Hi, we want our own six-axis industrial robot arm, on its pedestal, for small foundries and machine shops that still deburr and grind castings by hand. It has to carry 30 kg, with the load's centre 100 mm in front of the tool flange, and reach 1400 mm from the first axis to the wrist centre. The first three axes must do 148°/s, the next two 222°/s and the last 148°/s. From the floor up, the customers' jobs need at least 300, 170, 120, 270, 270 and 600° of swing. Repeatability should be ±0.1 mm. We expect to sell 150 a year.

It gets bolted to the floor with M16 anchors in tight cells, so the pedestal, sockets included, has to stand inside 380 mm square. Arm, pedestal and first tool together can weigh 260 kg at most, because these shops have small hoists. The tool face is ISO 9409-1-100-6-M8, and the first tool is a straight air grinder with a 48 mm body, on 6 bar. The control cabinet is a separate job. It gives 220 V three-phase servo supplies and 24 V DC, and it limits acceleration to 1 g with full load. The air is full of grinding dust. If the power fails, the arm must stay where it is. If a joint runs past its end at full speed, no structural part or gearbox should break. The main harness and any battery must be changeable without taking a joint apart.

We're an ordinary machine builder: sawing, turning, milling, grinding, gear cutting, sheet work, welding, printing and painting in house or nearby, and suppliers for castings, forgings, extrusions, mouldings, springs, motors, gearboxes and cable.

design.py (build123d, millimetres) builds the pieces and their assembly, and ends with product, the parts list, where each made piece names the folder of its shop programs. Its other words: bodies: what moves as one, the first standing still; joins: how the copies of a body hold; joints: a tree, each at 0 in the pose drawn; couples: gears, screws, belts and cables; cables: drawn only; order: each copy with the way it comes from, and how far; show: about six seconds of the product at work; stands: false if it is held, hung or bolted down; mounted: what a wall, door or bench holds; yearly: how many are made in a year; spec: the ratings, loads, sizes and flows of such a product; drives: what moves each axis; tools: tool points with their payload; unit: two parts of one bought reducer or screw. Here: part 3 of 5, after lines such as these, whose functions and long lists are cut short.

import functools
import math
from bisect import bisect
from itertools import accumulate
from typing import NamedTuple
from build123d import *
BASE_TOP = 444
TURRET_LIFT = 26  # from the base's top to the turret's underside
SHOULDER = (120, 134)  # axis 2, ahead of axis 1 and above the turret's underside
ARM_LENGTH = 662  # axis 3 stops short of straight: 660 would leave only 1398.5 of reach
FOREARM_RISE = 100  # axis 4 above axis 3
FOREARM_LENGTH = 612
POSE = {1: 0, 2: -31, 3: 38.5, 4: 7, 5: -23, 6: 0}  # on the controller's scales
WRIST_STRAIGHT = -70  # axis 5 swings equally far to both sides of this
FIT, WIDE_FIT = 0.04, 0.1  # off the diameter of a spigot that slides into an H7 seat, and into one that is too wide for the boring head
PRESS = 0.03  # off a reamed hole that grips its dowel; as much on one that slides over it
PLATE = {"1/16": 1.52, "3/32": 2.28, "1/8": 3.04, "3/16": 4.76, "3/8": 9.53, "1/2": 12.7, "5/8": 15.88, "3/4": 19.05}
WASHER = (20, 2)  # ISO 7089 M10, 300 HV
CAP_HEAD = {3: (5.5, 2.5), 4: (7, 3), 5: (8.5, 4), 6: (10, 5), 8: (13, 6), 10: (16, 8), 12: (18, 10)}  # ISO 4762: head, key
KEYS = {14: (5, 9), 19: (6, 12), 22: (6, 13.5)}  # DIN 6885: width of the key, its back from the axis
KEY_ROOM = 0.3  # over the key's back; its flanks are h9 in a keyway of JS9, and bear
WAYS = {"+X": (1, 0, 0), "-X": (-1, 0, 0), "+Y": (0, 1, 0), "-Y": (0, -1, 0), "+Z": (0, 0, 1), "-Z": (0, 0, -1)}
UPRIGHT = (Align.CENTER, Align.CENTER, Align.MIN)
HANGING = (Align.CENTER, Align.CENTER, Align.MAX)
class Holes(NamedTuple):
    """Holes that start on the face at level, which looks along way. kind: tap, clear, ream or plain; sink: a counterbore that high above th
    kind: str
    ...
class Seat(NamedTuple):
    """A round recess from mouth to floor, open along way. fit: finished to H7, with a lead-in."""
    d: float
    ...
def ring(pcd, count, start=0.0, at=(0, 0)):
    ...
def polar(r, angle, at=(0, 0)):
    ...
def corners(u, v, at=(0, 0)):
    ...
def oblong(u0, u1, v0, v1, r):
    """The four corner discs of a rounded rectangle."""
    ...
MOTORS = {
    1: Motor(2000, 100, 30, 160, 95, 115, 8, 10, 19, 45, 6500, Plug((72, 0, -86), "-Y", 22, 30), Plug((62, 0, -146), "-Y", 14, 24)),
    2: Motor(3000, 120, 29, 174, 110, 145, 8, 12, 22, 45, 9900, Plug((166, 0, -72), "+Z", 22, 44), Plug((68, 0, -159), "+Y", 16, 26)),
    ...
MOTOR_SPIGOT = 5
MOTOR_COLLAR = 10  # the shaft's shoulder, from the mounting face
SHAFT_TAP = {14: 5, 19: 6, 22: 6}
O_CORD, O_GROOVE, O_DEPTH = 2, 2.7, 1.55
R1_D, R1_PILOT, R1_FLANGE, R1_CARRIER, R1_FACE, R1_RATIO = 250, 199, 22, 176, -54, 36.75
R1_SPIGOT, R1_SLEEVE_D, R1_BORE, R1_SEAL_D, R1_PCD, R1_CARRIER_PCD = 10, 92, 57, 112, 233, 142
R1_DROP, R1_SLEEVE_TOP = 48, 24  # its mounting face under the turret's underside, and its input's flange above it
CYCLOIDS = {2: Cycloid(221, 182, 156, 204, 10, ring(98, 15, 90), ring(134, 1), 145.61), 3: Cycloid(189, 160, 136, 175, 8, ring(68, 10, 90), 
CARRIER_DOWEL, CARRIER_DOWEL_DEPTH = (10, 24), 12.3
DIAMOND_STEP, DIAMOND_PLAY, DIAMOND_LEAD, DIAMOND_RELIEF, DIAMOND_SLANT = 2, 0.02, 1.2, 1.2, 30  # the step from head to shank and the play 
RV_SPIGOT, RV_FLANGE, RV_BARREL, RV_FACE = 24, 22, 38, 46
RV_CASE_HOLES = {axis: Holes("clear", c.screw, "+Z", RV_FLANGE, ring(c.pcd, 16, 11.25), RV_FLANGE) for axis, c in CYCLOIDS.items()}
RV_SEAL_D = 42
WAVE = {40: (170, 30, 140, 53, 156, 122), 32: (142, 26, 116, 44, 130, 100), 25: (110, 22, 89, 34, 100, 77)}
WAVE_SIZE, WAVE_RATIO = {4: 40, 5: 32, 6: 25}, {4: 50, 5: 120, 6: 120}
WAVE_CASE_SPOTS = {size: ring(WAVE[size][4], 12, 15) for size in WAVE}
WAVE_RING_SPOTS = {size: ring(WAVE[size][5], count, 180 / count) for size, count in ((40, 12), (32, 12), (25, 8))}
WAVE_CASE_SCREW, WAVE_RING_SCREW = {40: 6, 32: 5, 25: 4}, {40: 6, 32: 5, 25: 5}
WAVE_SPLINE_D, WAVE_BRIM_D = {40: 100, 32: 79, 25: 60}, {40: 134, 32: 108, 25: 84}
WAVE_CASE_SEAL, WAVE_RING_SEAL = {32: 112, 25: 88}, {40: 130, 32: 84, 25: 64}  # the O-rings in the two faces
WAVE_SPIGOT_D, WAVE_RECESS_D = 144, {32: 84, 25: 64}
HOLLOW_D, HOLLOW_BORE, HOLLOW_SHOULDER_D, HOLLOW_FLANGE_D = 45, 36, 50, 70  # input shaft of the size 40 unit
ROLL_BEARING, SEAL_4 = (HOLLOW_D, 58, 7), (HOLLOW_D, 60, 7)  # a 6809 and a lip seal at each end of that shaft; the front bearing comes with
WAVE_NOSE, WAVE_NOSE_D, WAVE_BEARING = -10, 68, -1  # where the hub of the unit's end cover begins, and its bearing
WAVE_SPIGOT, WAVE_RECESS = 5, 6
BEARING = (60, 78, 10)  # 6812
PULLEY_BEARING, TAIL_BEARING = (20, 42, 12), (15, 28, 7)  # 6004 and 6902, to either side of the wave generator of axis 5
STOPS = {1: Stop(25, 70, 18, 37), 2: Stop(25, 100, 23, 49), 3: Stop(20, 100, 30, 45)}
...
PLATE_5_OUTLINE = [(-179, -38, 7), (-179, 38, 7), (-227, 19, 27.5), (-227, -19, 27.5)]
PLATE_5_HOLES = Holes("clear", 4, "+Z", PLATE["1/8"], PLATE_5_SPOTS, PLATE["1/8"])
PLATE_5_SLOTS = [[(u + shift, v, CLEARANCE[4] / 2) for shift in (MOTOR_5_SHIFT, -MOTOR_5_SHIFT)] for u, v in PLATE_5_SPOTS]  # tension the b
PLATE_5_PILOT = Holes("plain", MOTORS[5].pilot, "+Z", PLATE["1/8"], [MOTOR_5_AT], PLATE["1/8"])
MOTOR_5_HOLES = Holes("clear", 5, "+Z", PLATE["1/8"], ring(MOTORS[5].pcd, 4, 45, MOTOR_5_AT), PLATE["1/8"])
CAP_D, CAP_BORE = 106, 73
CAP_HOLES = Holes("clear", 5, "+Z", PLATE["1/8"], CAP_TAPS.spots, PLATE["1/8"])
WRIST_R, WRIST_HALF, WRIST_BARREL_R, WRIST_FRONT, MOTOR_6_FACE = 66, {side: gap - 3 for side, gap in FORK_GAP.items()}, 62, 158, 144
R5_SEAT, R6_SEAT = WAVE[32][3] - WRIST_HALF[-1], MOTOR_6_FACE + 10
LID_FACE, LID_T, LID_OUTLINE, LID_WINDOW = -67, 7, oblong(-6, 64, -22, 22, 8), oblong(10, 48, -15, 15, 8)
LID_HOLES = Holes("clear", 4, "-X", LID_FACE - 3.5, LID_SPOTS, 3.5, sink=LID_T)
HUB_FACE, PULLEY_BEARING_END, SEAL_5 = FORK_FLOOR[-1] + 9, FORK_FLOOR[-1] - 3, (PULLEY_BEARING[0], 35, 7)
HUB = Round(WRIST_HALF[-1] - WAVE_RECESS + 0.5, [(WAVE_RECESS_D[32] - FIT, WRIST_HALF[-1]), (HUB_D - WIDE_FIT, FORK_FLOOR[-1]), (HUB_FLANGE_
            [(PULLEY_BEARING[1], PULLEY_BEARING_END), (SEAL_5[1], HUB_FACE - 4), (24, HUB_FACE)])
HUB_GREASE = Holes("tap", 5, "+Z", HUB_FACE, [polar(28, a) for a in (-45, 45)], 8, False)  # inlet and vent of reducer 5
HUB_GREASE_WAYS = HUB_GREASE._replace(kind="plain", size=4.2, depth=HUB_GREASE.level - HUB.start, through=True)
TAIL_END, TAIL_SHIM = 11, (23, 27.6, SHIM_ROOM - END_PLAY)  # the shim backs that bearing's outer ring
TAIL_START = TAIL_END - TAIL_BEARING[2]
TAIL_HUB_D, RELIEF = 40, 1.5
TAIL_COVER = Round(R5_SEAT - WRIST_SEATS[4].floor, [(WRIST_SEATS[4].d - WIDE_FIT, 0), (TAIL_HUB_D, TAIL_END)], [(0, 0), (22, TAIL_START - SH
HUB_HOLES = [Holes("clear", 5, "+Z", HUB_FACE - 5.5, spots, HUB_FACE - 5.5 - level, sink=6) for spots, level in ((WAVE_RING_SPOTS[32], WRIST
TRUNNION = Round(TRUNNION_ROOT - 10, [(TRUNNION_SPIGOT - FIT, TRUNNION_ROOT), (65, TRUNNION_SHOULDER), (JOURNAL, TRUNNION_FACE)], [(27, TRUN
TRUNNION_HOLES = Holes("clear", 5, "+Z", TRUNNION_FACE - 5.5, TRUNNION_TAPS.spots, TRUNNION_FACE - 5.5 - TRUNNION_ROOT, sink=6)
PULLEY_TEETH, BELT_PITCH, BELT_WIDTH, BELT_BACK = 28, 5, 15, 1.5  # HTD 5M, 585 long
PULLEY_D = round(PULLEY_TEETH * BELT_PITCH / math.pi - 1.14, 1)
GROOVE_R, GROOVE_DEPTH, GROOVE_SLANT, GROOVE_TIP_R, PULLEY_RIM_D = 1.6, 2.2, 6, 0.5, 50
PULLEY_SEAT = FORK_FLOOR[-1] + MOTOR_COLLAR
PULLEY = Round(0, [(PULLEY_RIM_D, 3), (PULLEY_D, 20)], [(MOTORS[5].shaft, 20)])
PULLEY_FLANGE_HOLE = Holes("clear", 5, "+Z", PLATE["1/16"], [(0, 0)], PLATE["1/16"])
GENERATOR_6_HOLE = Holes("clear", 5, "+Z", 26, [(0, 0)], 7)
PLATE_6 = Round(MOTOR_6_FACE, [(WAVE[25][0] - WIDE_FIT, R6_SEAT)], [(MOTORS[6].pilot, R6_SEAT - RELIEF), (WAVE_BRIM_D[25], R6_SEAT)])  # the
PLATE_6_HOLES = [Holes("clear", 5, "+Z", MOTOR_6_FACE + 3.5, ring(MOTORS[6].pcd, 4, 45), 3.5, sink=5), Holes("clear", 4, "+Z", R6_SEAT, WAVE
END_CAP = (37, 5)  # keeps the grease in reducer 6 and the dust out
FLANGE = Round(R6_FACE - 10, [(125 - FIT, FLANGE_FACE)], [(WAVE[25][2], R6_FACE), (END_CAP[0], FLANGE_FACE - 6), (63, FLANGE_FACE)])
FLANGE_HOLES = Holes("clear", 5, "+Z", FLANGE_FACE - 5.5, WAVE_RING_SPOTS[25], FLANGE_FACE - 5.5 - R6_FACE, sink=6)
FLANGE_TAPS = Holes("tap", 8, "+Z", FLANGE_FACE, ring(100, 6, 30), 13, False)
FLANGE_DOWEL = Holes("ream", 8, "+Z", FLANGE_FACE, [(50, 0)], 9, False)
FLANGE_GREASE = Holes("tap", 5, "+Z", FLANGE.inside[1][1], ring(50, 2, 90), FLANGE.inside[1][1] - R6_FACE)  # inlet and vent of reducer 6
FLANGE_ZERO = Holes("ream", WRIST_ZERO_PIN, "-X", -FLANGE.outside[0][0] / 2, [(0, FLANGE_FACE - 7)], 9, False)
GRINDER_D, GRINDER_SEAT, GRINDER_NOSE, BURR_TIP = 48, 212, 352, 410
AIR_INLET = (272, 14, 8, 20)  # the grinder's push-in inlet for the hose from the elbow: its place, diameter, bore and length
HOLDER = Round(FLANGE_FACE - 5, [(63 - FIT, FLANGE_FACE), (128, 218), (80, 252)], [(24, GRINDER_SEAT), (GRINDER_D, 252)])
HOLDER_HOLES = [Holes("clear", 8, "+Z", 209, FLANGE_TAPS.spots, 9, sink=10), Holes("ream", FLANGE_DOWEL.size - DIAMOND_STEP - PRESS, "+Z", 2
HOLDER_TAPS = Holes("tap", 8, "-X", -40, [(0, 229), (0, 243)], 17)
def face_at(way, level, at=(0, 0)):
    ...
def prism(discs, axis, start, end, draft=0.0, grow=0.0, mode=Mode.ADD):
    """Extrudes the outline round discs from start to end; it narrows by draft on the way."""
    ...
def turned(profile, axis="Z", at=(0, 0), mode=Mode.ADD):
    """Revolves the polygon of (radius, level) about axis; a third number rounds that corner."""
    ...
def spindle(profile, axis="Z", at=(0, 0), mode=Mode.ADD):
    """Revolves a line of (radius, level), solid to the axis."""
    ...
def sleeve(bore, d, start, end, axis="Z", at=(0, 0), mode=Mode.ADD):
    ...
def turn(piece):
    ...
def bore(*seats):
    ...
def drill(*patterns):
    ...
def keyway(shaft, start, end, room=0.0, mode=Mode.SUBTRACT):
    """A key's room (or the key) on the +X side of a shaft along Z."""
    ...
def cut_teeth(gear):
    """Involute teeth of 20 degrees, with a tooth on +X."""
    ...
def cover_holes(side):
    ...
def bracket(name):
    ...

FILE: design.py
def make_harness_bracket():
    return bracket("turret")


def make_hatch_cover():
    with BuildPart() as cover:
        prism(HATCH_OUTLINE, "Z", 0, PLATE["1/8"])
        drill(HATCH_HOLES, *HATCH_SOCKET_HOLES, HATCH_UNION)
    return cover.part


def make_arm_cover():
    with BuildPart() as cover:
        prism(ARM_COVER, "Z", 0, PLATE["1/8"])
        drill(ARM_COVER_HOLES)
    return cover.part

def make_motor_4_plate():
    with BuildPart() as plate:
        prism(CASE_OUTLINE, "Z", 0, PLATE["1/2"])
        bore(*PLATE_4_SEATS)
        drill(*PLATE_4_HOLES)
    return plate.part


def make_motor_5_plate():
    with BuildPart() as plate:
        prism(PLATE_5_OUTLINE, "Z", 0, PLATE["1/8"])
        for slot in PLATE_5_SLOTS:
            prism(slot, "Z", 0, PLATE["1/8"], mode=Mode.SUBTRACT)
        drill(PLATE_5_PILOT, MOTOR_5_HOLES)
    return plate.part


def make_bearing_cap():
    with BuildPart() as cap:
        sleeve(CAP_BORE, CAP_D, 0, PLATE["1/8"])
        drill(CAP_HOLES)
    return cap.part


def make_pulley_flange():
    with BuildPart() as flange:
        Cylinder(PULLEY_RIM_D / 2, PLATE["1/16"], align=UPRIGHT)
        drill(PULLEY_FLANGE_HOLE)
    return flange.part


def make_wrist_lid():
    with BuildPart() as lid:
        prism(LID_OUTLINE, "X", LID_FACE, LID_FACE - LID_T)
        fillet(lid.edges().group_by(Axis.X)[0], 1.5)
        prism(LID_WINDOW, "X", LID_FACE, LID_FACE - LID_T + 3, mode=Mode.SUBTRACT)
        drill(LID_HOLES)
    return lid.part


def make_socket_holder():
    """A comb on a stem; each socket snaps in between two of its fingers."""
    d, floor, lanes = WRIST_SOCKET[0], BLOCK_SEAT.floor, BLOCK_LEADS_Z.values()
    rear, front, half = BLOCK_X - BLOCK_HALF, BLOCK_X + BLOCK_HALF, max(lanes) + d / 2 + 1.5
    with BuildPart() as holder:
        prism(oblong(BLOCK_TAPS.spots[0][0] - 6, front, -BLOCK_STEM, BLOCK_STEM, 2), "Y", floor, floor + BLOCK_EAR)
        prism(oblong(rear, front, -BLOCK_STEM, BLOCK_STEM, 2), "Y", floor, BLOCK_LEADS_Y - d / 2)
        prism(oblong(BLOCK_LEADS_Y - d / 2 - 3, BLOCK_LEADS_Y + 4, -half, half, 1), "X", rear, front)
        for lane in lanes:
            prism([(BLOCK_LEADS_Y, lane, d / 2)], "X", rear, front, mode=Mode.SUBTRACT)
            with Locations((BLOCK_X, BLOCK_LEADS_Y, lane)):
                Box(2 * BLOCK_HALF, d, d - 1, align=(Align.CENTER, Align.MIN, Align.CENTER), mode=Mode.SUBTRACT)
        drill(BLOCK_HOLES)
    return holder.part


# ---------------------------------------------------------------- turned pieces
def make_stop_dog():
    with BuildPart() as dog:
        turn(DOG)
        with Locations(*((0, side * (DOG_FLATS + DOG_D) / 2, DOG_FREE) for side in (1, -1))):
            Box(DOG_D, DOG_D, DOG_TIP, align=HANGING, mode=Mode.SUBTRACT)
    return dog.part


def make_elbow_stop_pin():
    with BuildPart() as pin:
        turn(ELBOW_PIN)
    return pin.part


def make_waist_tube():
    with BuildPart() as tube:
        turn(TUBE_1)
        drill(TUBE_1_HOLES)
    return tube.part


def make_centre_gear():
    with BuildPart() as gear:
        turn(CENTRE_GEAR_BLANK)
        drill(CENTRE_GEAR_HOLES)
        cut_teeth(CENTRE_GEAR)
    return gear.part


def pinion(blank, gear, tap):
    with BuildPart() as wheel:
        turn(blank)
        keyway(blank.inside[0][0], blank.start, blank.inside[0][1], KEY_ROOM)
        drill(tap)
        cut_teeth(gear)
    return wheel.part


def make_waist_pinion():
    return pinion(PINION_1_BLANK, PINION_1, PINION_1_TAP)


def make_roll_pinion():
    return pinion(PINION_4_BLANK, PINION_4, PINION_4_TAP)


def make_roll_gear():
    with BuildPart() as gear:
        turn(GEAR_4_BLANK)
        drill(GEAR_4_HOLES)
        cut_teeth(GEAR_4)
    return gear.part


def make_roll_bearing_housing():
    with BuildPart() as housing:
        turn(HOUSING_4)
        drill(HOUSING_4_HOLES, TUBE_4_TAPS)
    return housing.part


def make_forearm_tube():
    with BuildPart() as tube:
        turn(TUBE_4)
        drill(TUBE_4_HOLES)
    return tube.part


def make_conduit_fitting():
    with BuildPart() as fitting:
        turn(FITTING)
        drill(FITTING_HOLES, FITTING_OUTLETS)
    return fitting.part


def make_wrist_hub():
    with BuildPart() as hub:
        turn(HUB)
        drill(*HUB_HOLES, HUB_GREASE, HUB_GREASE_WAYS)
    return hub.part


def make_tail_cover():
    with BuildPart() as cover:
        turn(TAIL_COVER)
        sleeve(TAIL_HUB_D, WAVE_BRIM_D[32], -RELIEF, 0, mode=Mode.SUBTRACT)
    return cover.part


def make_trunnion():
    with BuildPart() as trunnion:
        turn(TRUNNION)
        drill(TRUNNION_HOLES)
    return trunnion.part


def groove_flank(tool=0.0):
    """One flank of the groove on +X, from the rim inward: where the tip's round begins and ends, and where the bottom's round begins. tool: for the centre of a cutter of that radius."""
    rim, normal = PULLEY_D / 2, 90 + GROOVE_SLANT
    bottom = (rim - GROOVE_DEPTH + GROOVE_R, 0)
    beside = polar(GROOVE_R + GROOVE_TIP_R, normal, bottom)
    along = beside[0] * math.cos(math.radians(GROOVE_SLANT)) + beside[1] * math.sin(math.radians(GROOVE_SLANT))
    tip = polar(math.sqrt(along ** 2 + (rim - GROOVE_TIP_R) ** 2 - math.hypot(*beside) ** 2) - along, GROOVE_SLANT, beside)
    return polar(rim + tool, math.degrees(math.atan2(tip[1], tip[0]))), polar(-GROOVE_TIP_R - tool, normal, tip), polar(GROOVE_R - tool, normal, bottom)


def make_pulley():
    (_, rim), (_, length) = PULLEY.outside
    upper = groove_flank()
    lower = [(u, -v) for u, v in upper]
    with BuildSketch() as groove:
        with BuildLine():
            for (crest, shoulder, root), side in ((upper, 1), (lower, -1)):
                RadiusArc(crest, shoulder, side * GROOVE_TIP_R)
                Line(shoulder, root)
            ThreePointArc(upper[2], (PULLEY_D / 2 - GROOVE_DEPTH, 0), lower[2])
            Polyline(upper[0], (PULLEY_D / 2 + 1, upper[0][1]), (PULLEY_D / 2 + 1, lower[0][1]), lower[0])
        make_face()
    with BuildPart() as pulley:
        turn(PULLEY)
        keyway(MOTORS[5].shaft, 0, length, KEY_ROOM)
        with BuildSketch(Plane.XY.offset(rim)):
            with PolarLocations(0, PULLEY_TEETH):
                add(groove.sketch)
        extrude(amount=length - rim, mode=Mode.SUBTRACT)
    return pulley.part


def make_motor_6_plate():
    with BuildPart() as plate:
        turn(PLATE_6)
        drill(*PLATE_6_HOLES)
    return plate.part


def make_tool_flange():
    with BuildPart() as flange:
        turn(FLANGE)
        drill(FLANGE_HOLES, FLANGE_TAPS, FLANGE_DOWEL, FLANGE_GREASE, FLANGE_ZERO)
    return flange.part


def make_tool_holder():
    with BuildPart() as holder:
        turn(HOLDER)
        drill(*HOLDER_HOLES, HOLDER_TAPS)
    return holder.part


# ---------------------------------------------------------------- bought pieces
@functools.cache
def cap_screw(size, length):
    head, key = CAP_HEAD[size]
    with BuildPart() as screw:
        spindle([(size / 2 - 0.4, -length), (size / 2, 0.4 - length), (size / 2, 0), (head / 2, 0), (head / 2, 0.9 * size), (0.45 * head, size)])
        with BuildSketch(Plane.XY.offset(size)):
            RegularPolygon(key / 2, 6, major_radius=False)
        extrude(amount=-0.55 * size, mode=Mode.SUBTRACT)
    return screw.part


@functools.cache
def washer_screw(size, length):
    """A cap screw with a captive washer, whose underside is the origin."""
    with BuildPart() as screw:
        Cylinder(WASHER[0] / 2, WASHER[1], align=UPRIGHT)
        with Locations((0, 0, WASHER[1])):
            add(cap_screw(size, length))
    return screw.part


@functools.cache
def set_screw(size, length):
    with BuildPart() as screw:
        spindle([(size / 2 - 0.6, -length), (size / 2, 0.6 - length), (size / 2, 0)])
        with BuildSketch():
            RegularPolygon(size / 4, 6, major_radius=False)
        extrude(amount=-0.39 * size, mode=Mode.SUBTRACT)
    return screw.part


def make_nut(size=6, flats=10, height=5.2):
    with BuildPart() as nut:
        with BuildSketch():
            RegularPolygon(flats / 2, 6, major_radius=False)
            Circle(size / 2, mode=Mode.SUBTRACT)
        extrude(amount=height)
    return nut.part


def make_earth_stud():
    with BuildPart() as stud:
        spindle([(EARTH_HOLES.size / 2, 0), (EARTH_HOLES.size / 2, EARTH_STUD - 0.6), (EARTH_HOLES.size / 2 - 0.6, EARTH_STUD)])
    return stud.part


def make_earth_lug():
    """A ring lug whose barrel stands at right angles, on +X."""
    d, height = LUG_BARREL
    with BuildPart() as lug:
        prism([(0, 0, LUG_D / 2), (LUG_REACH, 0, d / 2 + 0.5)], "Z", 0, LUG_T)
        prism([(0, 0, LOCK_WASHER[0] / 2)], "Z", 0, LUG_T, mode=Mode.SUBTRACT)
        sleeve(EARTH_D, d, LUG_T, height, at=(LUG_REACH, 0))
    return lug.part


@functools.cache
def dowel(d, length):
    with BuildPart() as pin:
        spindle([(0.4 * d, 0), (d / 2, d / 10), (d / 2, length - d / 10), (0.4 * d, length)])
    return pin.part


@functools.cache
def diamond_pin(d, length):
    """Its lower half is the press-fit shank; its head, of the size d, is relieved toward +X and -X."""
    half, lead, shank, head, narrow = length / 2, DIAMOND_LEAD, (d - DIAMOND_STEP) / 2, (d - DIAMOND_PLAY) / 2, d / 2 - DIAMOND_RELIEF
    with BuildPart() as pin:
        spindle([(shank - lead, 0), (shank, lead), (shank, half), (head, half), (head, length - lead), (head - lead, length)])
        with BuildSketch(Plane.XY.offset(half)):
            Circle(d)
            tip = narrow / math.tan(math.radians(DIAMOND_SLANT))
            Polygon((narrow, 0), (0, tip), (-narrow, 0), (0, -tip), align=None, mode=Mode.SUBTRACT)
        extrude(amount=half, mode=Mode.SUBTRACT)
    return pin.part


@functools.cache
def plain_ring(bore_, d, length):
    with BuildPart() as part:
        sleeve(bore_, d, 0, length)
    return part.part


@functools.cache
def o_ring(bore_):
    with BuildPart() as part:
        Torus((bore_ + O_CORD) / 2, O_CORD / 2)
    return part.part


def o_groove(d, level):
    sleeve(d - 2 * O_DEPTH, d + 1, level - O_GROOVE / 2, level + O_GROOVE / 2, mode=Mode.SUBTRACT)


def face_groove(bore_, start, end):
    sleeve(bore_ - 0.35, bore_ + 2 * O_GROOVE - 0.35, start, end, mode=Mode.SUBTRACT)


@functools.cache
def lip_seal(shaft, d, width):
    with BuildPart() as seal:
        turned([(d / 2 + 0.1, 0), (d / 2 + 0.1, width), (d / 2 - 1.5, width), (d / 2 - 1.5, 1.5), (shaft / 2 + 2.5, 1.5), (shaft / 2 + 2, width - 1), (shaft / 2 - 0.3, width - 2), (shaft / 2 + 1, 0)])
    return seal.part


@functools.cache
def bearing_ring(outer, sizes=BEARING):
    bore_, d, width = sizes
    middle, wall, ball = (bore_ + d) / 4, 0.3 * (d - bore_), round(0.14 * (d - bore_), 1)
    with BuildPart() as race:
        sleeve(*((d - wall, d) if outer else (bore_, bore_ + wall)), 0, width)
        with Locations((0, 0, width / 2)):
            Torus(middle, ball if outer else ball - 0.02, mode=Mode.SUBTRACT if outer else Mode.ADD)
    return race.part


@functools.cache
def make_union(passage=True):
    """A push-in union that takes a hose at either end, or the tool's socket; the origin is under the head."""
    d, height = UNION_HEAD
    with BuildPart() as union:
        spindle([(UNION_THREAD / 2 - 0.6, -UNION_TAIL), (UNION_THREAD / 2 - 0.6, -UNION_SCREWED), (UNION_THREAD / 2, -UNION_SCREWED), (UNION_THREAD / 2, 0), (d / 2, 0), (d / 2, height, 1)])
        spindle([(HOSE_D / 2, -UNION_TAIL if passage else 2), (HOSE_D / 2, height)], mode=Mode.SUBTRACT)
        if not passage:  # the cup in which the lead is soldered
            spindle([(LEADS["user", 4][0] / 2, -UNION_TAIL), (LEADS["user", 4][0] / 2, -UNION_SCREWED)], mode=Mode.SUBTRACT)
    return union.part


def make_buffer(axis):
    stop = STOPS[axis]
    return plain_ring(stop.d + 0.1, stop.sleeve, stop.out - stop.d / 10)


def make_end_cap():
    d, width = END_CAP
    with BuildPart() as cap:
        turned([(d / 2 - 0.4, 0), (d / 2 + 0.1, 1), (d / 2 + 0.1, width), (0, width), (0, width - 1.5), (d / 2 - 1.5, width - 1.5), (d / 2 - 1.5, 0)])
    return cap.part


def motor_lengths(m):
    """Where the stator and the brake end, behind the mounting face."""
    return -round(0.64 * m.length), -round(0.84 * m.length)


def motor_holes(m):
    """The small motors have tapped flanges, the others take screws from behind."""
    return Holes("tap", m.screw, "+Z", 0, ring(m.pcd, 4, 45), m.flange) if m.frame == 60 else Holes("clear", m.screw, "-Z", -m.flange, ring(m.pcd, 4, 45), m.flange)


def shaft_tap(shaft, end):
    return Holes("tap", SHAFT_TAP[shaft], "+Z", end, [(0, 0)], 18, False)


def motor_frame(m, start, end, corner):
    with BuildSketch(Plane.XY.offset(start)) as frame:
        Rectangle(m.frame, m.frame)
        chamfer(frame.vertices(), corner)
    extrude(frame.sketch, end - start)


def plug(m, p):
    """A socket on the motor's flank or back, with the cable's plug in it."""
    x, y, z = p.at
    if z > -m.length:
        tall = x > m.frame
        root = 0.33 * m.frame
        with Locations(Plane((root, y, z), z_dir=(1, 0, 0))):
            Box(*[p.d * (2.4 if tall else 1.4)] * 2, m.frame / 2 - root + (36 if tall else 3), align=UPRIGHT)
            Cylinder(p.d / 2, x - root, align=UPRIGHT)
    else:
        with Locations((x, y, -m.length + 1)):
            Cylinder(p.d / 2, -z - m.length + 1, align=HANGING)
    if p.way != "-Z" and (p.way != "+X" or z < -m.length):
        with Locations(p.at):
            Sphere(p.d / 2 + 0.5)
    with Locations(Plane(p.at, z_dir=WAYS[p.way])):
        Cylinder(p.d / 2 - 0.5, p.neck, align=UPRIGHT)


def make_stator(axis):
    m = MOTORS[axis]
    end, magnets = motor_lengths(m)[0], 0.55 * m.frame
    with BuildPart() as stator:
        motor_frame(m, -m.flange, 0, m.frame / 14)
        motor_frame(m, end, -m.flange, m.corner)
        spindle([(m.pilot / 2 - FIT / 2, 0), (m.pilot / 2 - FIT / 2, MOTOR_SPIGOT - 0.4), (m.pilot / 2 - 0.4, MOTOR_SPIGOT)] if axis != 5 else [(m.pilot / 2 - 0.1, 0), (m.pilot / 2 - 0.1, 3)])
        if axis != 5:
            o_groove(m.pilot, 2.5)
        if m.power.at[2] > -m.length:
            plug(m, m.power)
        journal = m.shaft / 2 + 3 + FIT
        spindle([(journal, MOTOR_SPIGOT), (journal, -14), (magnets / 2 + 0.6, -14), (magnets / 2 + 0.6, end + 12), (journal, end + 12), (journal, end)], mode=Mode.SUBTRACT)
        drill(motor_holes(m))
    return stator.part


def make_rotor(axis):
    m = MOTORS[axis]
    (end, brake), magnets, journal = motor_lengths(m), 0.55 * m.frame, m.shaft / 2 + 3
    with BuildPart() as rotor:
        spindle([(m.shaft / 2 - 0.5, m.shaft_length), (m.shaft / 2 - 0.005, m.shaft_length - 0.5), (m.shaft / 2 - 0.005, MOTOR_COLLAR), (journal, MOTOR_COLLAR), (journal, -14.1), (magnets / 2, -14.1),
                 (magnets / 2, end + 12.1), (journal, end + 12.1), (journal, end - 8), (0.36 * m.frame, end - 8), (0.36 * m.frame, end - 12), (4, end - 12), (4, brake - 6),
                 (0.22 * m.frame, brake - 6), (0.22 * m.frame, brake - 8)])
        drill(shaft_tap(m.shaft, m.shaft_length))
        with Locations((m.shaft / 2 - 3, 0, MOTOR_COLLAR + 2)):
            Box(KEYS[m.shaft][1] - m.shaft / 2 + 3, KEYS[m.shaft][0] - FIT, m.shaft_length - MOTOR_COLLAR - 4, align=(Align.MIN, Align.CENTER, Align.MIN))
    return rotor.part


def make_brake(axis):
    m = MOTORS[axis]
    start, end = motor_lengths(m)
    with BuildPart() as brake:
        motor_frame(m, end, start, m.corner)
        journal, disc = m.shaft / 2 + 4, 0.36 * m.frame + 1
        spindle([(journal, start), (journal, start - 7.7), (disc, start - 7.7), (disc, start - 12.3), (5, start - 12.3), (5, end)], mode=Mode.SUBTRACT)
    return brake.part


def make_encoder(axis):
    m = MOTORS[axis]
    start = motor_lengths(m)[1]
    with BuildPart() as encoder:
        cap = (0.44 if m.frame < 100 else 0.37) * m.frame
        spindle([(cap, start), (cap - 0.5, 3 - m.length), (cap - 3.5, -m.length)])
        for p in (m.power, m.signal):
            if p.at[2] < start:
                plug(m, p)
        split(bisect_by=Plane.XY.offset(start), keep=Keep.BOTTOM)
        spindle([(0.3 * m.frame, start), (0.3 * m.frame, start - 12)], mode=Mode.SUBTRACT)
    return encoder.part


R1_CARRIER_TAPS = Holes("tap", 12, "-Z", R1_FACE, R1_CARRIER_HOLES.spots, 24, False)
R1_SLEEVE_TAPS = Holes("tap", 5, "+Z", R1_SLEEVE_TOP, CENTRE_GEAR_HOLES.spots, 11)


def make_waist_case():
    r, pilot = R1_CARRIER / 2 + 0.1, (R1_PILOT - FIT) / 2
    with BuildPart() as case:
        turned([(r, -44), (pilot, -44), (pilot, -R1_FLANGE), (R1_D / 2 - 1, -R1_FLANGE), (R1_D / 2, 1 - R1_FLANGE), (R1_D / 2, -1), (R1_D / 2 - 1, 0), (pilot, 0), (pilot, R1_SPIGOT - 1), (pilot - 1, R1_SPIGOT),
                (r, R1_SPIGOT), (r, 0), (r + 4, -4), (r + 4, -28), (r, -32)])
        o_groove(R1_PILOT, R1_SPIGOT / 2)
        drill(R1_CASE_HOLES)
    return case.part


def make_waist_carrier():
    r = (R1_CARRIER - FIT) / 2
    with BuildPart() as carrier:
        turned([(R1_BORE / 2, R1_FACE), (r - 0.5, R1_FACE), (r, R1_FACE + 0.5), (r, -31.9), (r + 4, -27.9), (r + 4, -4.1), (r, -0.1), (r, 12), (34.1, 12), (34.1, -20.1), (R1_BORE / 2, -20.1)])
        face_groove(R1_SEAL_D, R1_FACE, R1_FACE + O_DEPTH)
        drill(R1_CARRIER_TAPS, Holes("plain", 10, "-Z", R1_FACE, GREASE_OUTLET.spots, 12 - R1_FACE))
        bore(Seat(CARRIER_DOWEL[0] + PRESS, "-Z", R1_FACE, R1_FACE + CARRIER_DOWEL_DEPTH, R1_DOWEL.spots[0], False))
    return carrier.part


def make_waist_sleeve():
    with BuildPart() as part:
        turned([(R1_BORE / 2, -20 - R1_DROP), (34, -20 - R1_DROP), (34, 13), ((R1_SLEEVE_D - FIT) / 2, 13), ((R1_SLEEVE_D - FIT) / 2, R1_SLEEVE_TOP), (R1_BORE / 2, R1_SLEEVE_TOP)])
        drill(R1_SLEEVE_TAPS)
    return part.part


def make_cycloid_case(axis):
    c = CYCLOIDS[axis]
    r, pilot = c.carrier / 2 + 0.1, (c.pilot - FIT) / 2
    with BuildPart() as case:
        turned([(r, -RV_SPIGOT), (pilot - 1, -RV_SPIGOT), (pilot, 1 - RV_SPIGOT), (pilot, 0), (c.d / 2 - 1, 0), (c.d / 2, 1), (c.d / 2, RV_FLANGE - 1), (c.d / 2 - 1, RV_FLANGE),
                (pilot, RV_FLANGE), (pilot, RV_BARREL), (r, RV_BARREL), (r, 24), (r + 5, 19), (r + 5, -5), (r, -10)])
        o_groove(c.pilot, -RV_SPIGOT / 2)
        drill(RV_CASE_HOLES[axis])
    return case.part


def carrier_taps(axis):
    return Holes("tap", 10, "+Z", RV_FACE, CYCLOIDS[axis].spots, 19, False)


def make_cycloid_carrier(axis):
    r = (CYCLOIDS[axis].carrier - FIT) / 2
    with BuildPart() as carrier:
        turned([(19, 3 - RV_SPIGOT), (r, 3 - RV_SPIGOT), (r, -9.9), (r + 5, -4.9), (r + 5, 18.9), (r, 23.9), (r, RV_FACE - 0.5), (r - 0.5, RV_FACE), (14, RV_FACE), (14, 6), (19, 6)])
        face_groove(RV_SEAL_D, RV_FACE - O_DEPTH, RV_FACE)
        drill(carrier_taps(axis))
        bore(Seat(CARRIER_DOWEL[0] + PRESS, "+Z", RV_FACE, RV_FACE - CARRIER_DOWEL_DEPTH, CYCLOIDS[axis].dowels[0], False))
    return carrier.part


def input_screw(axis):
    """Clamps the reducer's input gear against the end of the motor's shaft."""
    return Holes("clear", 6, "+Z", MOTORS[axis].shaft_length + 25, [(0, 0)], 25, sink=60)


def make_input_gear(axis):
    m = MOTORS[axis]
    behind = {2: MOTOR_2_FACE - R2_SEAT, 3: -R3_SEAT}[axis]
    with BuildPart() as gear:
        spindle([(17.5, MOTOR_COLLAR + 1), (17.5, behind + 3), (13, behind + 3), (13, behind + RV_FACE - 4)])
        spindle([(m.shaft / 2, 0), (m.shaft / 2, m.shaft_length)], mode=Mode.SUBTRACT)
        keyway(m.shaft, 0, m.shaft_length, KEY_ROOM)
        drill(input_screw(axis))
    return gear.part


def wave_case_holes(size):
    screw, length = WAVE_CASE_SCREW[size], WAVE[size][1]
    return Holes("clear", screw, "+Z", length - screw, WAVE_CASE_SPOTS[size], length - screw, sink=screw)


def wave_ring_taps(size):
    return Holes("tap", WAVE_RING_SCREW[size], "+Z", WAVE[size][3], WAVE_RING_SPOTS[size], 10, False)


def make_wave_case(size):
    """The bearing's outer ring with the flexspline, whose brim is the mounting face."""
    d, length, ring_d, face = WAVE[size][:4]
    r, spline, brim = ring_d / 2 + 0.1, WAVE_SPLINE_D[size] / 2, WAVE_BRIM_D[size] / 2
    with BuildPart() as case:
        turned([(spline - 1, 0), ((d - FIT) / 2 - 0.5, 0), ((d - FIT) / 2, 0.5), ((d - FIT) / 2, length), (r, length), (r, 15), (r + 2, 12), (r, 9), (r, 3.8), (brim, 3.8), (brim, 1), (spline, 1),
                (spline, face - 8), (spline - 1, face - 8)])
        if size in WAVE_CASE_SEAL:
            face_groove(WAVE_CASE_SEAL[size], 0, O_DEPTH)
        else:  # an end cover with the seats of a lip seal and of the input's front bearing
            spigot, hub, seal, seat, end = (WAVE_SPIGOT_D - FIT) / 2, WAVE_NOSE_D / 2, SEAL_4[1] / 2, ROLL_BEARING[1] / 2, WAVE_BEARING + ROLL_BEARING[2]
            turned([(seal, WAVE_NOSE), (hub, WAVE_NOSE), (hub, -WAVE_SPIGOT), (spigot, -WAVE_SPIGOT), (spigot, 0), (brim, 0), (brim, -RELIEF), (hub, -RELIEF), (hub, end), (seat, end),
                    (seat, WAVE_BEARING), (seat - 3, WAVE_BEARING), (seat - 3, WAVE_NOSE + SEAL_4[2]), (seal, WAVE_NOSE + SEAL_4[2])])
        drill(wave_case_holes(size))
    return case.part


def make_wave_ring(size):
    """The circular spline, which is the bearing's inner ring."""
    ring_d, face = WAVE[size][2:4]
    r, spline = (ring_d - FIT) / 2, WAVE_SPLINE_D[size] / 2
    with BuildPart() as part:
        mouth = WAVE_RECESS_D.get(size, HOLLOW_FLANGE_D + 6) / 2
        lip = [(mouth, face), (mouth, face - WAVE_RECESS), (spline + 0.2, face - WAVE_RECESS)]
        turned([(spline + 0.2, 4), (r, 4), (r, 9.1), (r + 1.95, 12), (r, 14.9), (r, face - 0.5), (r - 0.5, face), *lip])
        face_groove(WAVE_RING_SEAL[size], face - O_DEPTH, face)
        drill(wave_ring_taps(size))
    return part.part


HOLLOW_TAPS = Holes("tap", 4, "+Z", R4_FACE - GEAR_4_BLANK.inside[0][1], GEAR_4_HOLES.spots, 9)
INPUT_5_END = PULLEY_SEAT + PULLEY.inside[0][1] - 0.5 + R5_SEAT

def make_wave_generator(axis):
    """Axis 4: on a hollow shaft with a flange; axis 5: on a keyed shaft; both have a journal to either side. Axis 6: bored for the motor's shaft."""
    face = WAVE[WAVE_SIZE[axis]][3]
    cam, shaft = WAVE_SPLINE_D[WAVE_SIZE[axis]] / 2 - 1.2, MOTORS[5].shaft
    disc = [(cam, face - 18), (cam, face - 8)]
    with BuildPart() as generator:
        if axis == 4:
            r, waist, flange = (HOLLOW_D + 0.01) / 2, (HOLLOW_SHOULDER_D - FIT / 2) / 2, HOLLOW_TAPS.level  # k5
            front, rear, end = WAVE_BEARING + ROLL_BEARING[2], R4_FACE - ELBOW_FRONT - ROLL_BEARING_END, R4_FACE - ELBOW_FRONT - HOUSING_REAR - 0.5
            turned([(HOLLOW_BORE / 2, WAVE_NOSE), (r - 1, WAVE_NOSE), (r, WAVE_NOSE + 1), (r, front), (waist, front), (waist, face - 18), *disc, (waist, face - 8), (waist, flange - 9),
                    (HOLLOW_FLANGE_D / 2, flange - 9), (HOLLOW_FLANGE_D / 2, flange), (waist, flange), (waist, rear), (r, rear), (r, end - 1), (r - 1, end), (HOLLOW_BORE / 2, end)])
            drill(HOLLOW_TAPS)
        elif axis == 5:
            seat, shoulder = PULLEY_SEAT + R5_SEAT, PULLEY_BEARING_END - PULLEY_BEARING[2] + R5_SEAT
            tail, front = ((sizes[0] + 0.01) / 2 for sizes in (TAIL_BEARING, PULLEY_BEARING))  # k5
            spindle([(tail - 0.5, TAIL_START), (tail, TAIL_START + 0.5), (tail, TAIL_END), (9, TAIL_END), (9, face - 18), *disc, (12.5, face - 8), (12.5, shoulder),
                     (front, shoulder), (front, seat - 1.5), (front - 0.5, seat), (shaft / 2 - 0.005, seat), (shaft / 2 - 0.005, INPUT_5_END)])
            drill(shaft_tap(shaft, INPUT_5_END))
            with Locations((shaft / 2 - 3, 0, seat + 2)):
                Box(KEYS[shaft][1] - shaft / 2 + 3, KEYS[shaft][0] - FIT, 15, align=(Align.MIN, Align.CENTER, Align.MIN))
        else:
            end = MOTORS[6].shaft_length - (R6_SEAT - MOTOR_6_FACE)
            spindle([(13, 1), (13, face - 18), *disc])
            spindle([(shaft / 2, 0), (shaft / 2, end)], mode=Mode.SUBTRACT)
            keyway(shaft, 0, end, KEY_ROOM)
            drill(GENERATOR_6_HOLE)
    return generator.part


def make_belt():
    with BuildPart() as belt:
        wheels = [(0, 0, PULLEY_D / 2), (*MOTOR_5_AT, PULLEY_D / 2)]
        prism(wheels, "Z", 0, BELT_WIDTH, grow=BELT_BACK)
        prism(wheels, "Z", 0, BELT_WIDTH, mode=Mode.SUBTRACT)
    return belt.part


def make_bush(leads, inlet, wall):
    with BuildPart() as bush:
        r = (BUSH_D + BUSH_GRIP) / 2
        spindle([(r - 2, -wall - BUSH_NOSE), (BUSH_LIP / 2, -wall - 1.5), (BUSH_LIP / 2, -wall), (r, -wall), (r, 0), (BUSH_HEAD / 2, 0), (BUSH_HEAD / 2 - 1, 4)])
        for name in leads:
            d, slot = LEADS[name]
            with Locations((slot[0], -slot[1] if inlet else slot[1])):
                Cylinder((d - BUSH_GRIP) / 2, 3 * (wall + BUSH_NOSE), mode=Mode.SUBTRACT)
    return bush.part


def make_plug_bush(d, holes):
    """A split rubber plug that is pressed into a bore and grips the leads; holes: (place, diameter)."""
    with BuildPart() as bush:
        r = (d + BUSH_GRIP) / 2
        spindle([(r - 1, 0), (r, 1.5), (r, PLUG_BUSH_T)])
        for spot, lead_d in holes:
            prism([(*spot, (lead_d - BUSH_GRIP) / 2)], "Z", 0, PLUG_BUSH_T, mode=Mode.SUBTRACT)
    return bush.part


def make_wrist_socket():
    """On the end of a lead; the origin is its mouth."""
    d, length = WRIST_SOCKET
    with BuildPart() as socket:
        spindle([(4.5, -length), (d / 2, 8 - length), (d / 2, 0)])
        spindle([(5, -8), (5, 0)], mode=Mode.SUBTRACT)
    return socket.part


def make_wrist_plug():
    d, length = WRIST_PLUG
    with BuildPart() as plug_:
        spindle([(5 - FIT / 2, -7), (5 - FIT / 2, 0), (d / 2, 0), (d / 2, length - 12), (4.5, length)])
    return plug_.part


SOCKET_TAPS = {size: Holes("tap", 4, "+Z", 0, corners(*screws), 8) for size, screws in SOCKET_SCREWS.items()}
BATTERY_TAPS = Holes("tap", 4, "-Z", 0, [(u - BATTERY_AT[0], 0) for u, _ in BATTERY_HOLES.spots], 10)
CELL_AXIS = 3 + CELL[0] / 2


def socket_outline(size, inset, half, r):
    return oblong(inset - SOCKET_LENGTH[size] / 2, SOCKET_LENGTH[size] / 2 - inset, -half, half, r)


def make_socket(size):
    with BuildPart() as socket:
        prism(socket_outline(size, 0, 21.5, 4), "Z", 0, -SOCKET_TAPS[size].depth)
        prism(socket_outline(size, 12, 19, 4), "Z", 0, -SOCKET_HEIGHT)
        prism(socket_outline(size, 16, 15, 2), "Z", -15, -SOCKET_HEIGHT, mode=Mode.SUBTRACT)
        prism(socket_outline(size, 18, 16, 2), "Z", 0, SOCKET_DEPTH)
        drill(SOCKET_TAPS[size])
    return socket.part


@functools.cache
def make_circular_socket(kind):
    """Its flange lies behind the hatch, at z = 0."""
    c = CIRCULARS[kind]
    with BuildPart() as socket:
        spindle([(c.thread / 2 - 1, -CIRCULAR_BACK), (c.thread / 2 - 1, -3), (c.flange / 2, -3), (c.flange / 2, 0), (c.thread / 2, 0), (c.thread / 2, CIRCULAR_NECK)])
        spindle([(c.thread / 2 - 2, CIRCULAR_NECK - CIRCULAR_MATED), (c.thread / 2 - 2, CIRCULAR_NECK)], mode=Mode.SUBTRACT)
    return socket.part


@functools.cache
def make_circular_nut(kind):
    return make_nut(CIRCULARS[kind].thread, CIRCULARS[kind].nut, CIRCULAR_NUT)


@functools.cache
def make_circular_plug(kind):
    """Its coupling nut begins at z = 0."""
    c = CIRCULARS[kind]
    with BuildPart() as plug_:
        spindle([(c.d / 2, 0), (c.d / 2, 14), (c.d / 2 - 1, 14), (c.d / 2 - 1, c.length - 8), (5, c.length)])
        spindle([(c.thread / 2, 0), (c.thread / 2, CIRCULAR_MATED)], mode=Mode.SUBTRACT)
    return plug_.part


def make_battery_holder():
    d, length = CELL
    with BuildPart() as holder:
        Box(*CRADLE_SIZE, align=UPRIGHT)
        Box(54, 12, BATTERY_TAPS.depth, align=UPRIGHT)
        Cylinder(BATTERY_NIPPLE[0] / 2, BATTERY_NIPPLE[1], align=HANGING)
        prism([(0, CELL_AXIS, d / 2)], "Y", -length / 2, length / 2, mode=Mode.SUBTRACT)
        with Locations((0, 0, CELL_AXIS)):
            Box(d - 1, length, d, align=UPRIGHT, mode=Mode.SUBTRACT)
        drill(BATTERY_TAPS)
    return holder.part


def make_cell():
    d, length = CELL
    with BuildPart() as cell:
        spindle([(d / 2, -length / 2, 1), (d / 2, length / 2 - 1.5, 1), (3.7, length / 2 - 1.5), (3.7, length / 2)])
    return cell.part


def make_grinder():
    with BuildPart() as grinder:
        r = (GRINDER_D - FIT) / 2
        spindle([(r - 1, GRINDER_SEAT), (r, GRINDER_SEAT + 1), (r, 290), (r + 3, 300), (r + 3, GRINDER_NOSE - 10), (14, GRINDER_NOSE), (9, GRINDER_NOSE), (9, GRINDER_NOSE + 14), (3, GRINDER_NOSE + 18),
                 (3, BURR_TIP - 22), (6, BURR_TIP - 20), (6, BURR_TIP - 8), (2, BURR_TIP)])
        level, d, bore_, length = AIR_INLET
        spindle([(d / 2, 0), (d / 2, r + length)], "X", (0, level))
        spindle([(bore_ / 2, r), (bore_ / 2, r + length)], "X", (0, level), Mode.SUBTRACT)
    return grinder.part


def on(frame, way, level, at=(0, 0), turn_=0):
    return frame * face_at(way, level, at).location * Rot(0, 0, turn_)


WORLD = Location()
BASE = Pos(0, 0, BASE_TOP)
LOW_BRACKET_AT = BASE * Rot(0, 180, 0)
BACK_WALL = on(WORLD, "+X", -BOX / 2)
PANEL = on(WORLD, "+X", -BOX / 2 - PLATE["1/8"], (0, PANEL_Z))
TURRET = BASE * Pos(0, 0, TURRET_LIFT) * Rot(0, 0, POSE[1])
ARM = TURRET * Pos(SHOULDER[0], 0, SHOULDER[1]) * Rot(0, POSE[2], 0)
ELBOW = ARM * Pos(0, 0, ARM_LENGTH) * Rot(0, POSE[3], 0)
FOREARM = ELBOW * Pos(FOREARM_LENGTH, 0, FOREARM_RISE) * Rot(POSE[4], 0, 0)
WRIST = FOREARM * Rot(0, POSE[5] - WRIST_STRAIGHT, 0)
TOOL = on(WRIST, "+X", 0, turn_=POSE[6])

MOTOR_AT = {1: on(TURRET, "-Z", MOTOR_1_FACE, MOTOR_1_AT, -MOTOR_1_ANGLE - 90), 2: on(TURRET, "-Y", MOTOR_2_FACE, SHOULDER, 90), 3: on(ELBOW, "-Y", 0, turn_=180),
            4: on(ELBOW, "+X", ELBOW_FRONT, MOTOR_4_AT, -90), 5: on(FOREARM, "-Y", -FORK_FLOOR[-1], MOTOR_5_AT, 180), 6: on(WRIST, "+X", MOTOR_6_FACE, turn_=-90)}
CASE_AT = {1: TURRET * Pos(0, 0, -R1_DROP), 2: on(TURRET, "-Y", R2_SEAT, SHOULDER), 3: on(ELBOW, "-Y", R3_SEAT), 4: on(FOREARM, "-X", FOREARM_REAR), 5: on(WRIST, "-Y", R5_SEAT), 6: on(WRIST, "+X", R6_SEAT)}
CARRIER_AT = {1: BASE * Pos(0, 0, TURRET_LIFT - R1_DROP), 2: on(ARM, "-Y", R2_SEAT), 3: on(ARM, "-Y", R3_SEAT, ARM_END), 4: on(ELBOW, "-X", R4_FACE, AXIS_4), 5: on(FOREARM, "-Y", R5_SEAT), 6: TOOL * Pos(0, 0, R6_SEAT)}
CENTRE_GEAR_AT = TURRET * Rot(0, 0, MOTOR_1_ANGLE)
PINION_1_AT = TURRET * Pos(*MOTOR_1_AT) * Rot(0, 0, MOTOR_1_ANGLE + 180 / PINION_1.teeth)
GEAR_4_AT = on(ELBOW, "+X", 0, AXIS_4, 90)
PINION_4_AT = on(ELBOW, "+X", 0, MOTOR_4_AT, -90 + 180 / PINION_4.teeth)
ROTOR_AT = {**MOTOR_AT, 1: on(PINION_1_AT, "-Z", MOTOR_1_FACE), 4: on(PINION_4_AT, "+Z", ELBOW_FRONT)}
INPUT_AT = {2: MOTOR_AT[2], 3: MOTOR_AT[3], 4: on(GEAR_4_AT, "-Z", R4_FACE), 5: CARRIER_AT[5], 6: MOTOR_AT[6] * Pos(0, 0, R6_SEAT - MOTOR_6_FACE)}
PLATE_4_AT, TUBE_4_AT = on(ELBOW, "+X", ELBOW_FRONT), on(ELBOW, "+X", ELBOW_FRONT, AXIS_4)
FITTING_PLACE, HATCH_AT = on(ELBOW, "-Y", FITTING_FACE, FITTING_AT), on(ELBOW, "-Y", HATCH_FACE + PLATE["1/8"])
PLATE_5_AT, HUB_AT, TRUNNION_AT, CAP_AT = on(FOREARM, "-Y", -FORK_FLOOR[-1]), on(FOREARM, "-Y", 0), on(WRIST, "+Y", 0), on(FOREARM, "+Y", FORK_FLOOR[1])
PULLEYS_AT = [MOTOR_AT[5] * Pos(0, 0, MOTOR_COLLAR), on(FOREARM, "-Y", -PULLEY_SEAT)]
PULLEY_FLANGES_AT = [place * Pos(0, 0, PULLEY.inside[0][1]) for place in PULLEYS_AT]
PLATE_6_AT, BOARD_PLACE, BATTERY_PLACE = on(WRIST, "+X", 0), PANEL * Pos(*BOARD_AT, STANDOFF), PANEL * Pos(*BATTERY_AT) * Rot(0, 180, 0)
ARM_COVER_AT, EYE_BRACKET_AT = on(ARM, "-Y", HAND_HOLE_FACE + PLATE["1/8"]), on(ELBOW, "+Y", -BRACKETS["turret"].floor, EYE_AT, -EYE_ANGLE)
PULLEY_BEARING_AT, TAIL_BEARING_AT = HUB_AT * Pos(0, 0, PULLEY_BEARING_END - PULLEY_BEARING[2]), CASE_AT[5] * Pos(0, 0, TAIL_START)
ROLL_BEARINGS_AT = TUBE_4_AT * Pos(0, 0, ROLL_BEARING_START), CASE_AT[4] * Pos(0, 0, WAVE_BEARING)
WRIST_PLUGS_AT = {name: on(FOREARM, "+X", BLOCK_X + 2 * BLOCK_HALF, (BLOCK_LEADS_Y, lane)) for name, lane in BLOCK_LEADS_Z.items()}
CIRCULARS_AT = {kind: [on(ELBOW, "+Y", HATCH_FACE, spot) for spot in holes.spots] for kind, holes in zip(CIRCULARS, HATCH_SOCKET_HOLES)}
DOGS_AT = [on(TURRET, seat.way, seat.mouth, seat.at, turn_) for seat, turn_ in zip(DOG_SEATS, (-DOG_ANGLE, *TURRET_LUGS))]  # a flat toward the buffer
# The earth points: the panel's three, the pedestal's and the lower arm's
LUGS_AT = [*(on(PANEL, "+Z", EARTH_HOLES.level, spot, -90) for spot in EARTH_HOLES.spots), on(WORLD, "+Z", FOOT_EARTH.level, FOOT_EARTH.spots[0], -90), on(ARM, "+Y", ARM_EARTH.level, ARM_EARTH_SEAT.at, -90)]


def seats(frame, holes, sunk=0.0):
    return [on(frame, holes.way, holes.level, spot) * Pos(0, 0, -sunk) for spot in holes.spots]


def from_behind(holes):
    """The same through holes, entered from their other end."""
    sign = int(holes.way[0] + "1")
    return holes._replace(way="+-"[sign > 0] + holes.way[1], level=holes.level - sign * holes.depth, sink=0)


UNIONS_AT, TOOL_SOCKET_AT = seats(PANEL, PANEL_UNIONS) + seats(BASE, GREASE_OUTLET) + seats(FITTING_PLACE, FITTING_OUTLETS)[:1] + seats(HATCH_AT, HATCH_UNION), seats(FITTING_PLACE, FITTING_OUTLETS)[1]
# Socket cap screws, class 12.9: the body that each belongs to, its size and length, and its places. The earth screws have their lock washers; all others go in with thread locker,
# which also seals the plugs, and the two waist, four roll and four twist motor screws whose holes open into a gear room.
# The machined joints of the gear case, its bearing housing, the covers and the panel get liquid gasket.
SCREWS = {
    "Panel screw": ("base", 5, 12, seats(PANEL, PANEL_HOLES)),
    "Socket screw": ("base", 4, 10, seats(PANEL, SOCKET_HOLES)),
    "Board screw": ("base", 3, 8, seats(BOARD_PLACE, BOARD_HOLES)),
    "Battery screw": ("base", 4, 12, seats(PANEL, BATTERY_HOLES)),
    "Battery lid screw": ("base", 4, 8, seats(BATTERY_PLACE, BATTERY_LID_HOLES)),
    "Pedestal earth screw": ("base", 6, 10, seats(WORLD, FOOT_EARTH, -EARTH_STACK)),
    "Pedestal bracket screw": ("base", 6, 14, seats(LOW_BRACKET_AT, BRACKET_HOLES["pedestal"])),
    "Base bolt": ("base", 12, 35, seats(BASE, BASE_BOLTS)),
    "Waist carrier screw": ("base", 12, 45, seats(BASE, R1_CARRIER_HOLES)),
    "Waist tube screw": ("base", 5, 16, seats(BASE, TUBE_1_HOLES)),
    "Well cover screw": ("base", 4, 8, [place for turn_ in WELL_COVER_TURNS for place in seats(BASE * Rot(0, 0, turn_), WELL_COVER_HOLES)]),
    "Waist case screw": ("turret", 10, 40, seats(CASE_AT[1], R1_CASE_HOLES)),
    "Centre gear screw": ("centre gear", 5, 20, seats(CENTRE_GEAR_AT, CENTRE_GEAR_HOLES)),
    "Waist motor screw": ("turret", 8, 22, seats(MOTOR_AT[1], motor_holes(MOTORS[1]))),
    "Bracket screw": ("turret", 6, 14, seats(TURRET, BRACKET_HOLES["turret"])),
    "Shoulder case screw": ("turret", 10, 35, seats(CASE_AT[2], RV_CASE_HOLES[2])),
    "Shoulder motor screw": ("turret", 8, 25, seats(MOTOR_AT[2], motor_holes(MOTORS[2]))),
    "Shoulder input screw": ("rotor 2", 6, 40, seats(INPUT_AT[2], input_screw(2))),
    "Arm earth screw": ("lower arm", 6, 12, seats(ARM, ARM_EARTH, -EARTH_STACK)),
    "Arm cover screw": ("lower arm", 5, 10, seats(ARM_COVER_AT, ARM_COVER_HOLES)),
    "Elbow case screw": ("elbow", 8, 40, seats(CASE_AT[3], RV_CASE_HOLES[3])),
    "Elbow motor screw": ("elbow", 8, 25, seats(MOTOR_AT[3], motor_holes(MOTORS[3]))),
    "Elbow input screw": ("rotor 3", 6, 40, seats(INPUT_AT[3], input_screw(3))),
    "Fitting screw": ("elbow", 5, 16, seats(FITTING_PLACE, FITTING_HOLES)),
    "Hatch screw": ("elbow", 5, 10, seats(HATCH_AT, HATCH_HOLES)),
    "Elbow bracket screw": ("elbow", 6, 14, seats(EYE_BRACKET_AT, BRACKET_HOLES["turret"])),
    "Gear case screw": ("elbow", 6, 35, seats(ELBOW, CASE_HOLES)),
    "Roll motor screw": ("elbow", 6, 20, seats(MOTOR_AT[4], motor_holes(MOTORS[4]))),
    "Roll plate screw": ("elbow", 4, 16, seats(PLATE_4_AT, PLATE_4_HOLES[4])),
    "Roll housing screw": ("elbow", 4, 10, seats(TUBE_4_AT, HOUSING_4_HOLES)),
    "Forearm tube screw": ("elbow", 4, 12, seats(TUBE_4_AT, TUBE_4_HOLES)),
    "Roll ring screw": ("elbow", 6, 20, seats(ELBOW, R4_RING_HOLES)),
    "Roll gear screw": ("input 4", 4, 18, seats(GEAR_4_AT, GEAR_4_HOLES)),
    "Roll case screw": ("forearm", 6, 35, seats(CASE_AT[4], wave_case_holes(40))),
    "Pitch motor screw": ("forearm", 5, 10, seats(PLATE_5_AT, MOTOR_5_HOLES)),
    "Tension screw": ("forearm", 4, 10, seats(PLATE_5_AT, PLATE_5_HOLES)),
    "Pitch ring screw": ("forearm", 5, 25, seats(HUB_AT, HUB_HOLES[0])),
    "Hub screw": ("forearm", 5, 12, seats(HUB_AT, HUB_HOLES[1])),
    "Cap screw": ("forearm", 5, 12, seats(CAP_AT, CAP_HOLES)),
    "Wrist socket screw": ("forearm", 4, 10, seats(FOREARM, BLOCK_HOLES)),
    "Belt cover screw": ("forearm", 5, 20, seats(FOREARM, cover_holes(-1))),
    "Cable cover screw": ("forearm", 5, 20, seats(FOREARM, cover_holes(1))),
    "Motor pulley screw": ("rotor 5", 5, 12, seats(PULLEY_FLANGES_AT[0], PULLEY_FLANGE_HOLE)),
    "Wrist pulley screw": ("input 5", 5, 12, seats(PULLEY_FLANGES_AT[1], PULLEY_FLANGE_HOLE)),
    "Pitch case screw": ("wrist", 5, 30, seats(CASE_AT[5], wave_case_holes(32))),
    "Trunnion screw": ("wrist", 5, 30, seats(TRUNNION_AT, TRUNNION_HOLES)),
    "Twist motor screw": ("wrist", 5, 10, seats(PLATE_6_AT, PLATE_6_HOLES[0])),
    "Twist case screw": ("wrist", 4, 35, seats(CASE_AT[6], wave_case_holes(25))),
    "Lid screw": ("wrist", 4, 10, seats(WRIST, LID_HOLES)),
    "Twist input screw": ("rotor 6", 5, 16, seats(INPUT_AT[6], GENERATOR_6_HOLE)),
    "Flange screw": ("flange", 5, 14, seats(TOOL, FLANGE_HOLES)),
    "Holder screw": ("flange", 8, 20, seats(TOOL, HOLDER_HOLES[0])),
}
# On their washers these get the full 73 N m: friction alone holds 4020 N m on axis 2 and 1860 on axis 3, a third over their peaks
WASHER_SCREWS = {
    "Shoulder carrier screw": ("lower arm", 10, 35, seats(ARM, R2_CARRIER_HOLES)),
    "Elbow carrier screw": ("lower arm", 10, 55, seats(ARM, R3_CARRIER_HOLES)),
}
SET_SCREWS = {
    "Waist grease plug": ("turret", 8, 8, seats(TURRET, GREASE_1)),
    "Shoulder grease plug": ("turret", 10, 10, seats(TURRET, from_behind(GREASE_2))),
    "Arm grease plug": ("lower arm", 10, 10, [place for tap in ARM_GREASE for place in seats(ARM, tap)]),
    "Elbow grease plug": ("elbow", 10, 10, seats(ELBOW, GREASE_3)),
    "Fork plug": ("forearm", 8, 8, [place for taps in FORK_FIXING for place in seats(FOREARM, taps)]),
    "Gear case plug": ("elbow", 8, 6, seats(ELBOW, GREASE_4)),
    "Gear case drain plug": ("elbow", 8, 6, seats(ELBOW, GREASE_4_OUTLET, 0.5)),
    "Lifting plug": ("elbow", 12, 12, seats(ELBOW, LIFTING_EYE)),
    "Hub plug": ("forearm", 5, 5, seats(HUB_AT, HUB_GREASE, 1.5)),
    "Flange plug": ("flange", 5, 5, seats(TOOL, FLANGE_GREASE, 1)),
    "Waist pinion screw": ("rotor 1", 5, 8, seats(PINION_1_AT, PINION_1_TAP, 0.5)),
    "Roll pinion screw": ("rotor 4", 5, 8, seats(PINION_4_AT, PINION_4_TAP, 0.5)),
    "Grinder screw": ("flange", 8, 16, seats(TOOL, HOLDER_TAPS, FIT / 2)),
}
DOWELS = {
    "Base dowel": ("base", 12, 30, seats(BASE, BASE_DOWELS, 14)),
    "Gear case dowel": ("elbow", 6, 28, seats(ELBOW, CASE_DOWELS, 8)),
    "Waist stop pin": ("base", *STOPS[1][:2], seats(BASE, STOP_1_HOLE, STOPS[1].length - STOPS[1].out)),
    "Arm stop pin": ("lower arm", *STOPS[2][:2], seats(ARM, STOP_2_HOLE, STOPS[2].length - STOPS[2].out)),
}
DIAMOND_PINS = {  # each is pressed in with its lands across the line to the pilot
    "Waist dowel": ("base", *CARRIER_DOWEL, seats(BASE, R1_DOWEL, CARRIER_DOWEL[1] / 2)),
    "Arm dowel": ("lower arm", *CARRIER_DOWEL, [place for holes in ARM_DOWELS for place in seats(ARM, holes, CARRIER_DOWEL[1] / 2)]),
    "Tool dowel": ("flange", 8, 20, seats(TOOL, from_behind(HOLDER_HOLES[1]), 10)),
}


def fasteners(name):
    table, shape = next((t, f) for t, f in ((SCREWS, cap_screw), (WASHER_SCREWS, washer_screw), (SET_SCREWS, set_screw), (DOWELS, dowel), (DIAMOND_PINS, diamond_pin)) if name in t)
    _, size, length, places = table[name]
    return [place * shape(size, length) for place in places]


# ---------------------------------------------------------------- harness
MOTOR_ON = {1: "turret", 2: "turret", 3: "elbow", 4: "elbow", 5: "forearm", 6: "wrist"}
FRAMES = {"base": WORLD, "turret": TURRET, "lower arm": ARM, "elbow": ELBOW, "forearm": FOREARM, "wrist": WRIST}
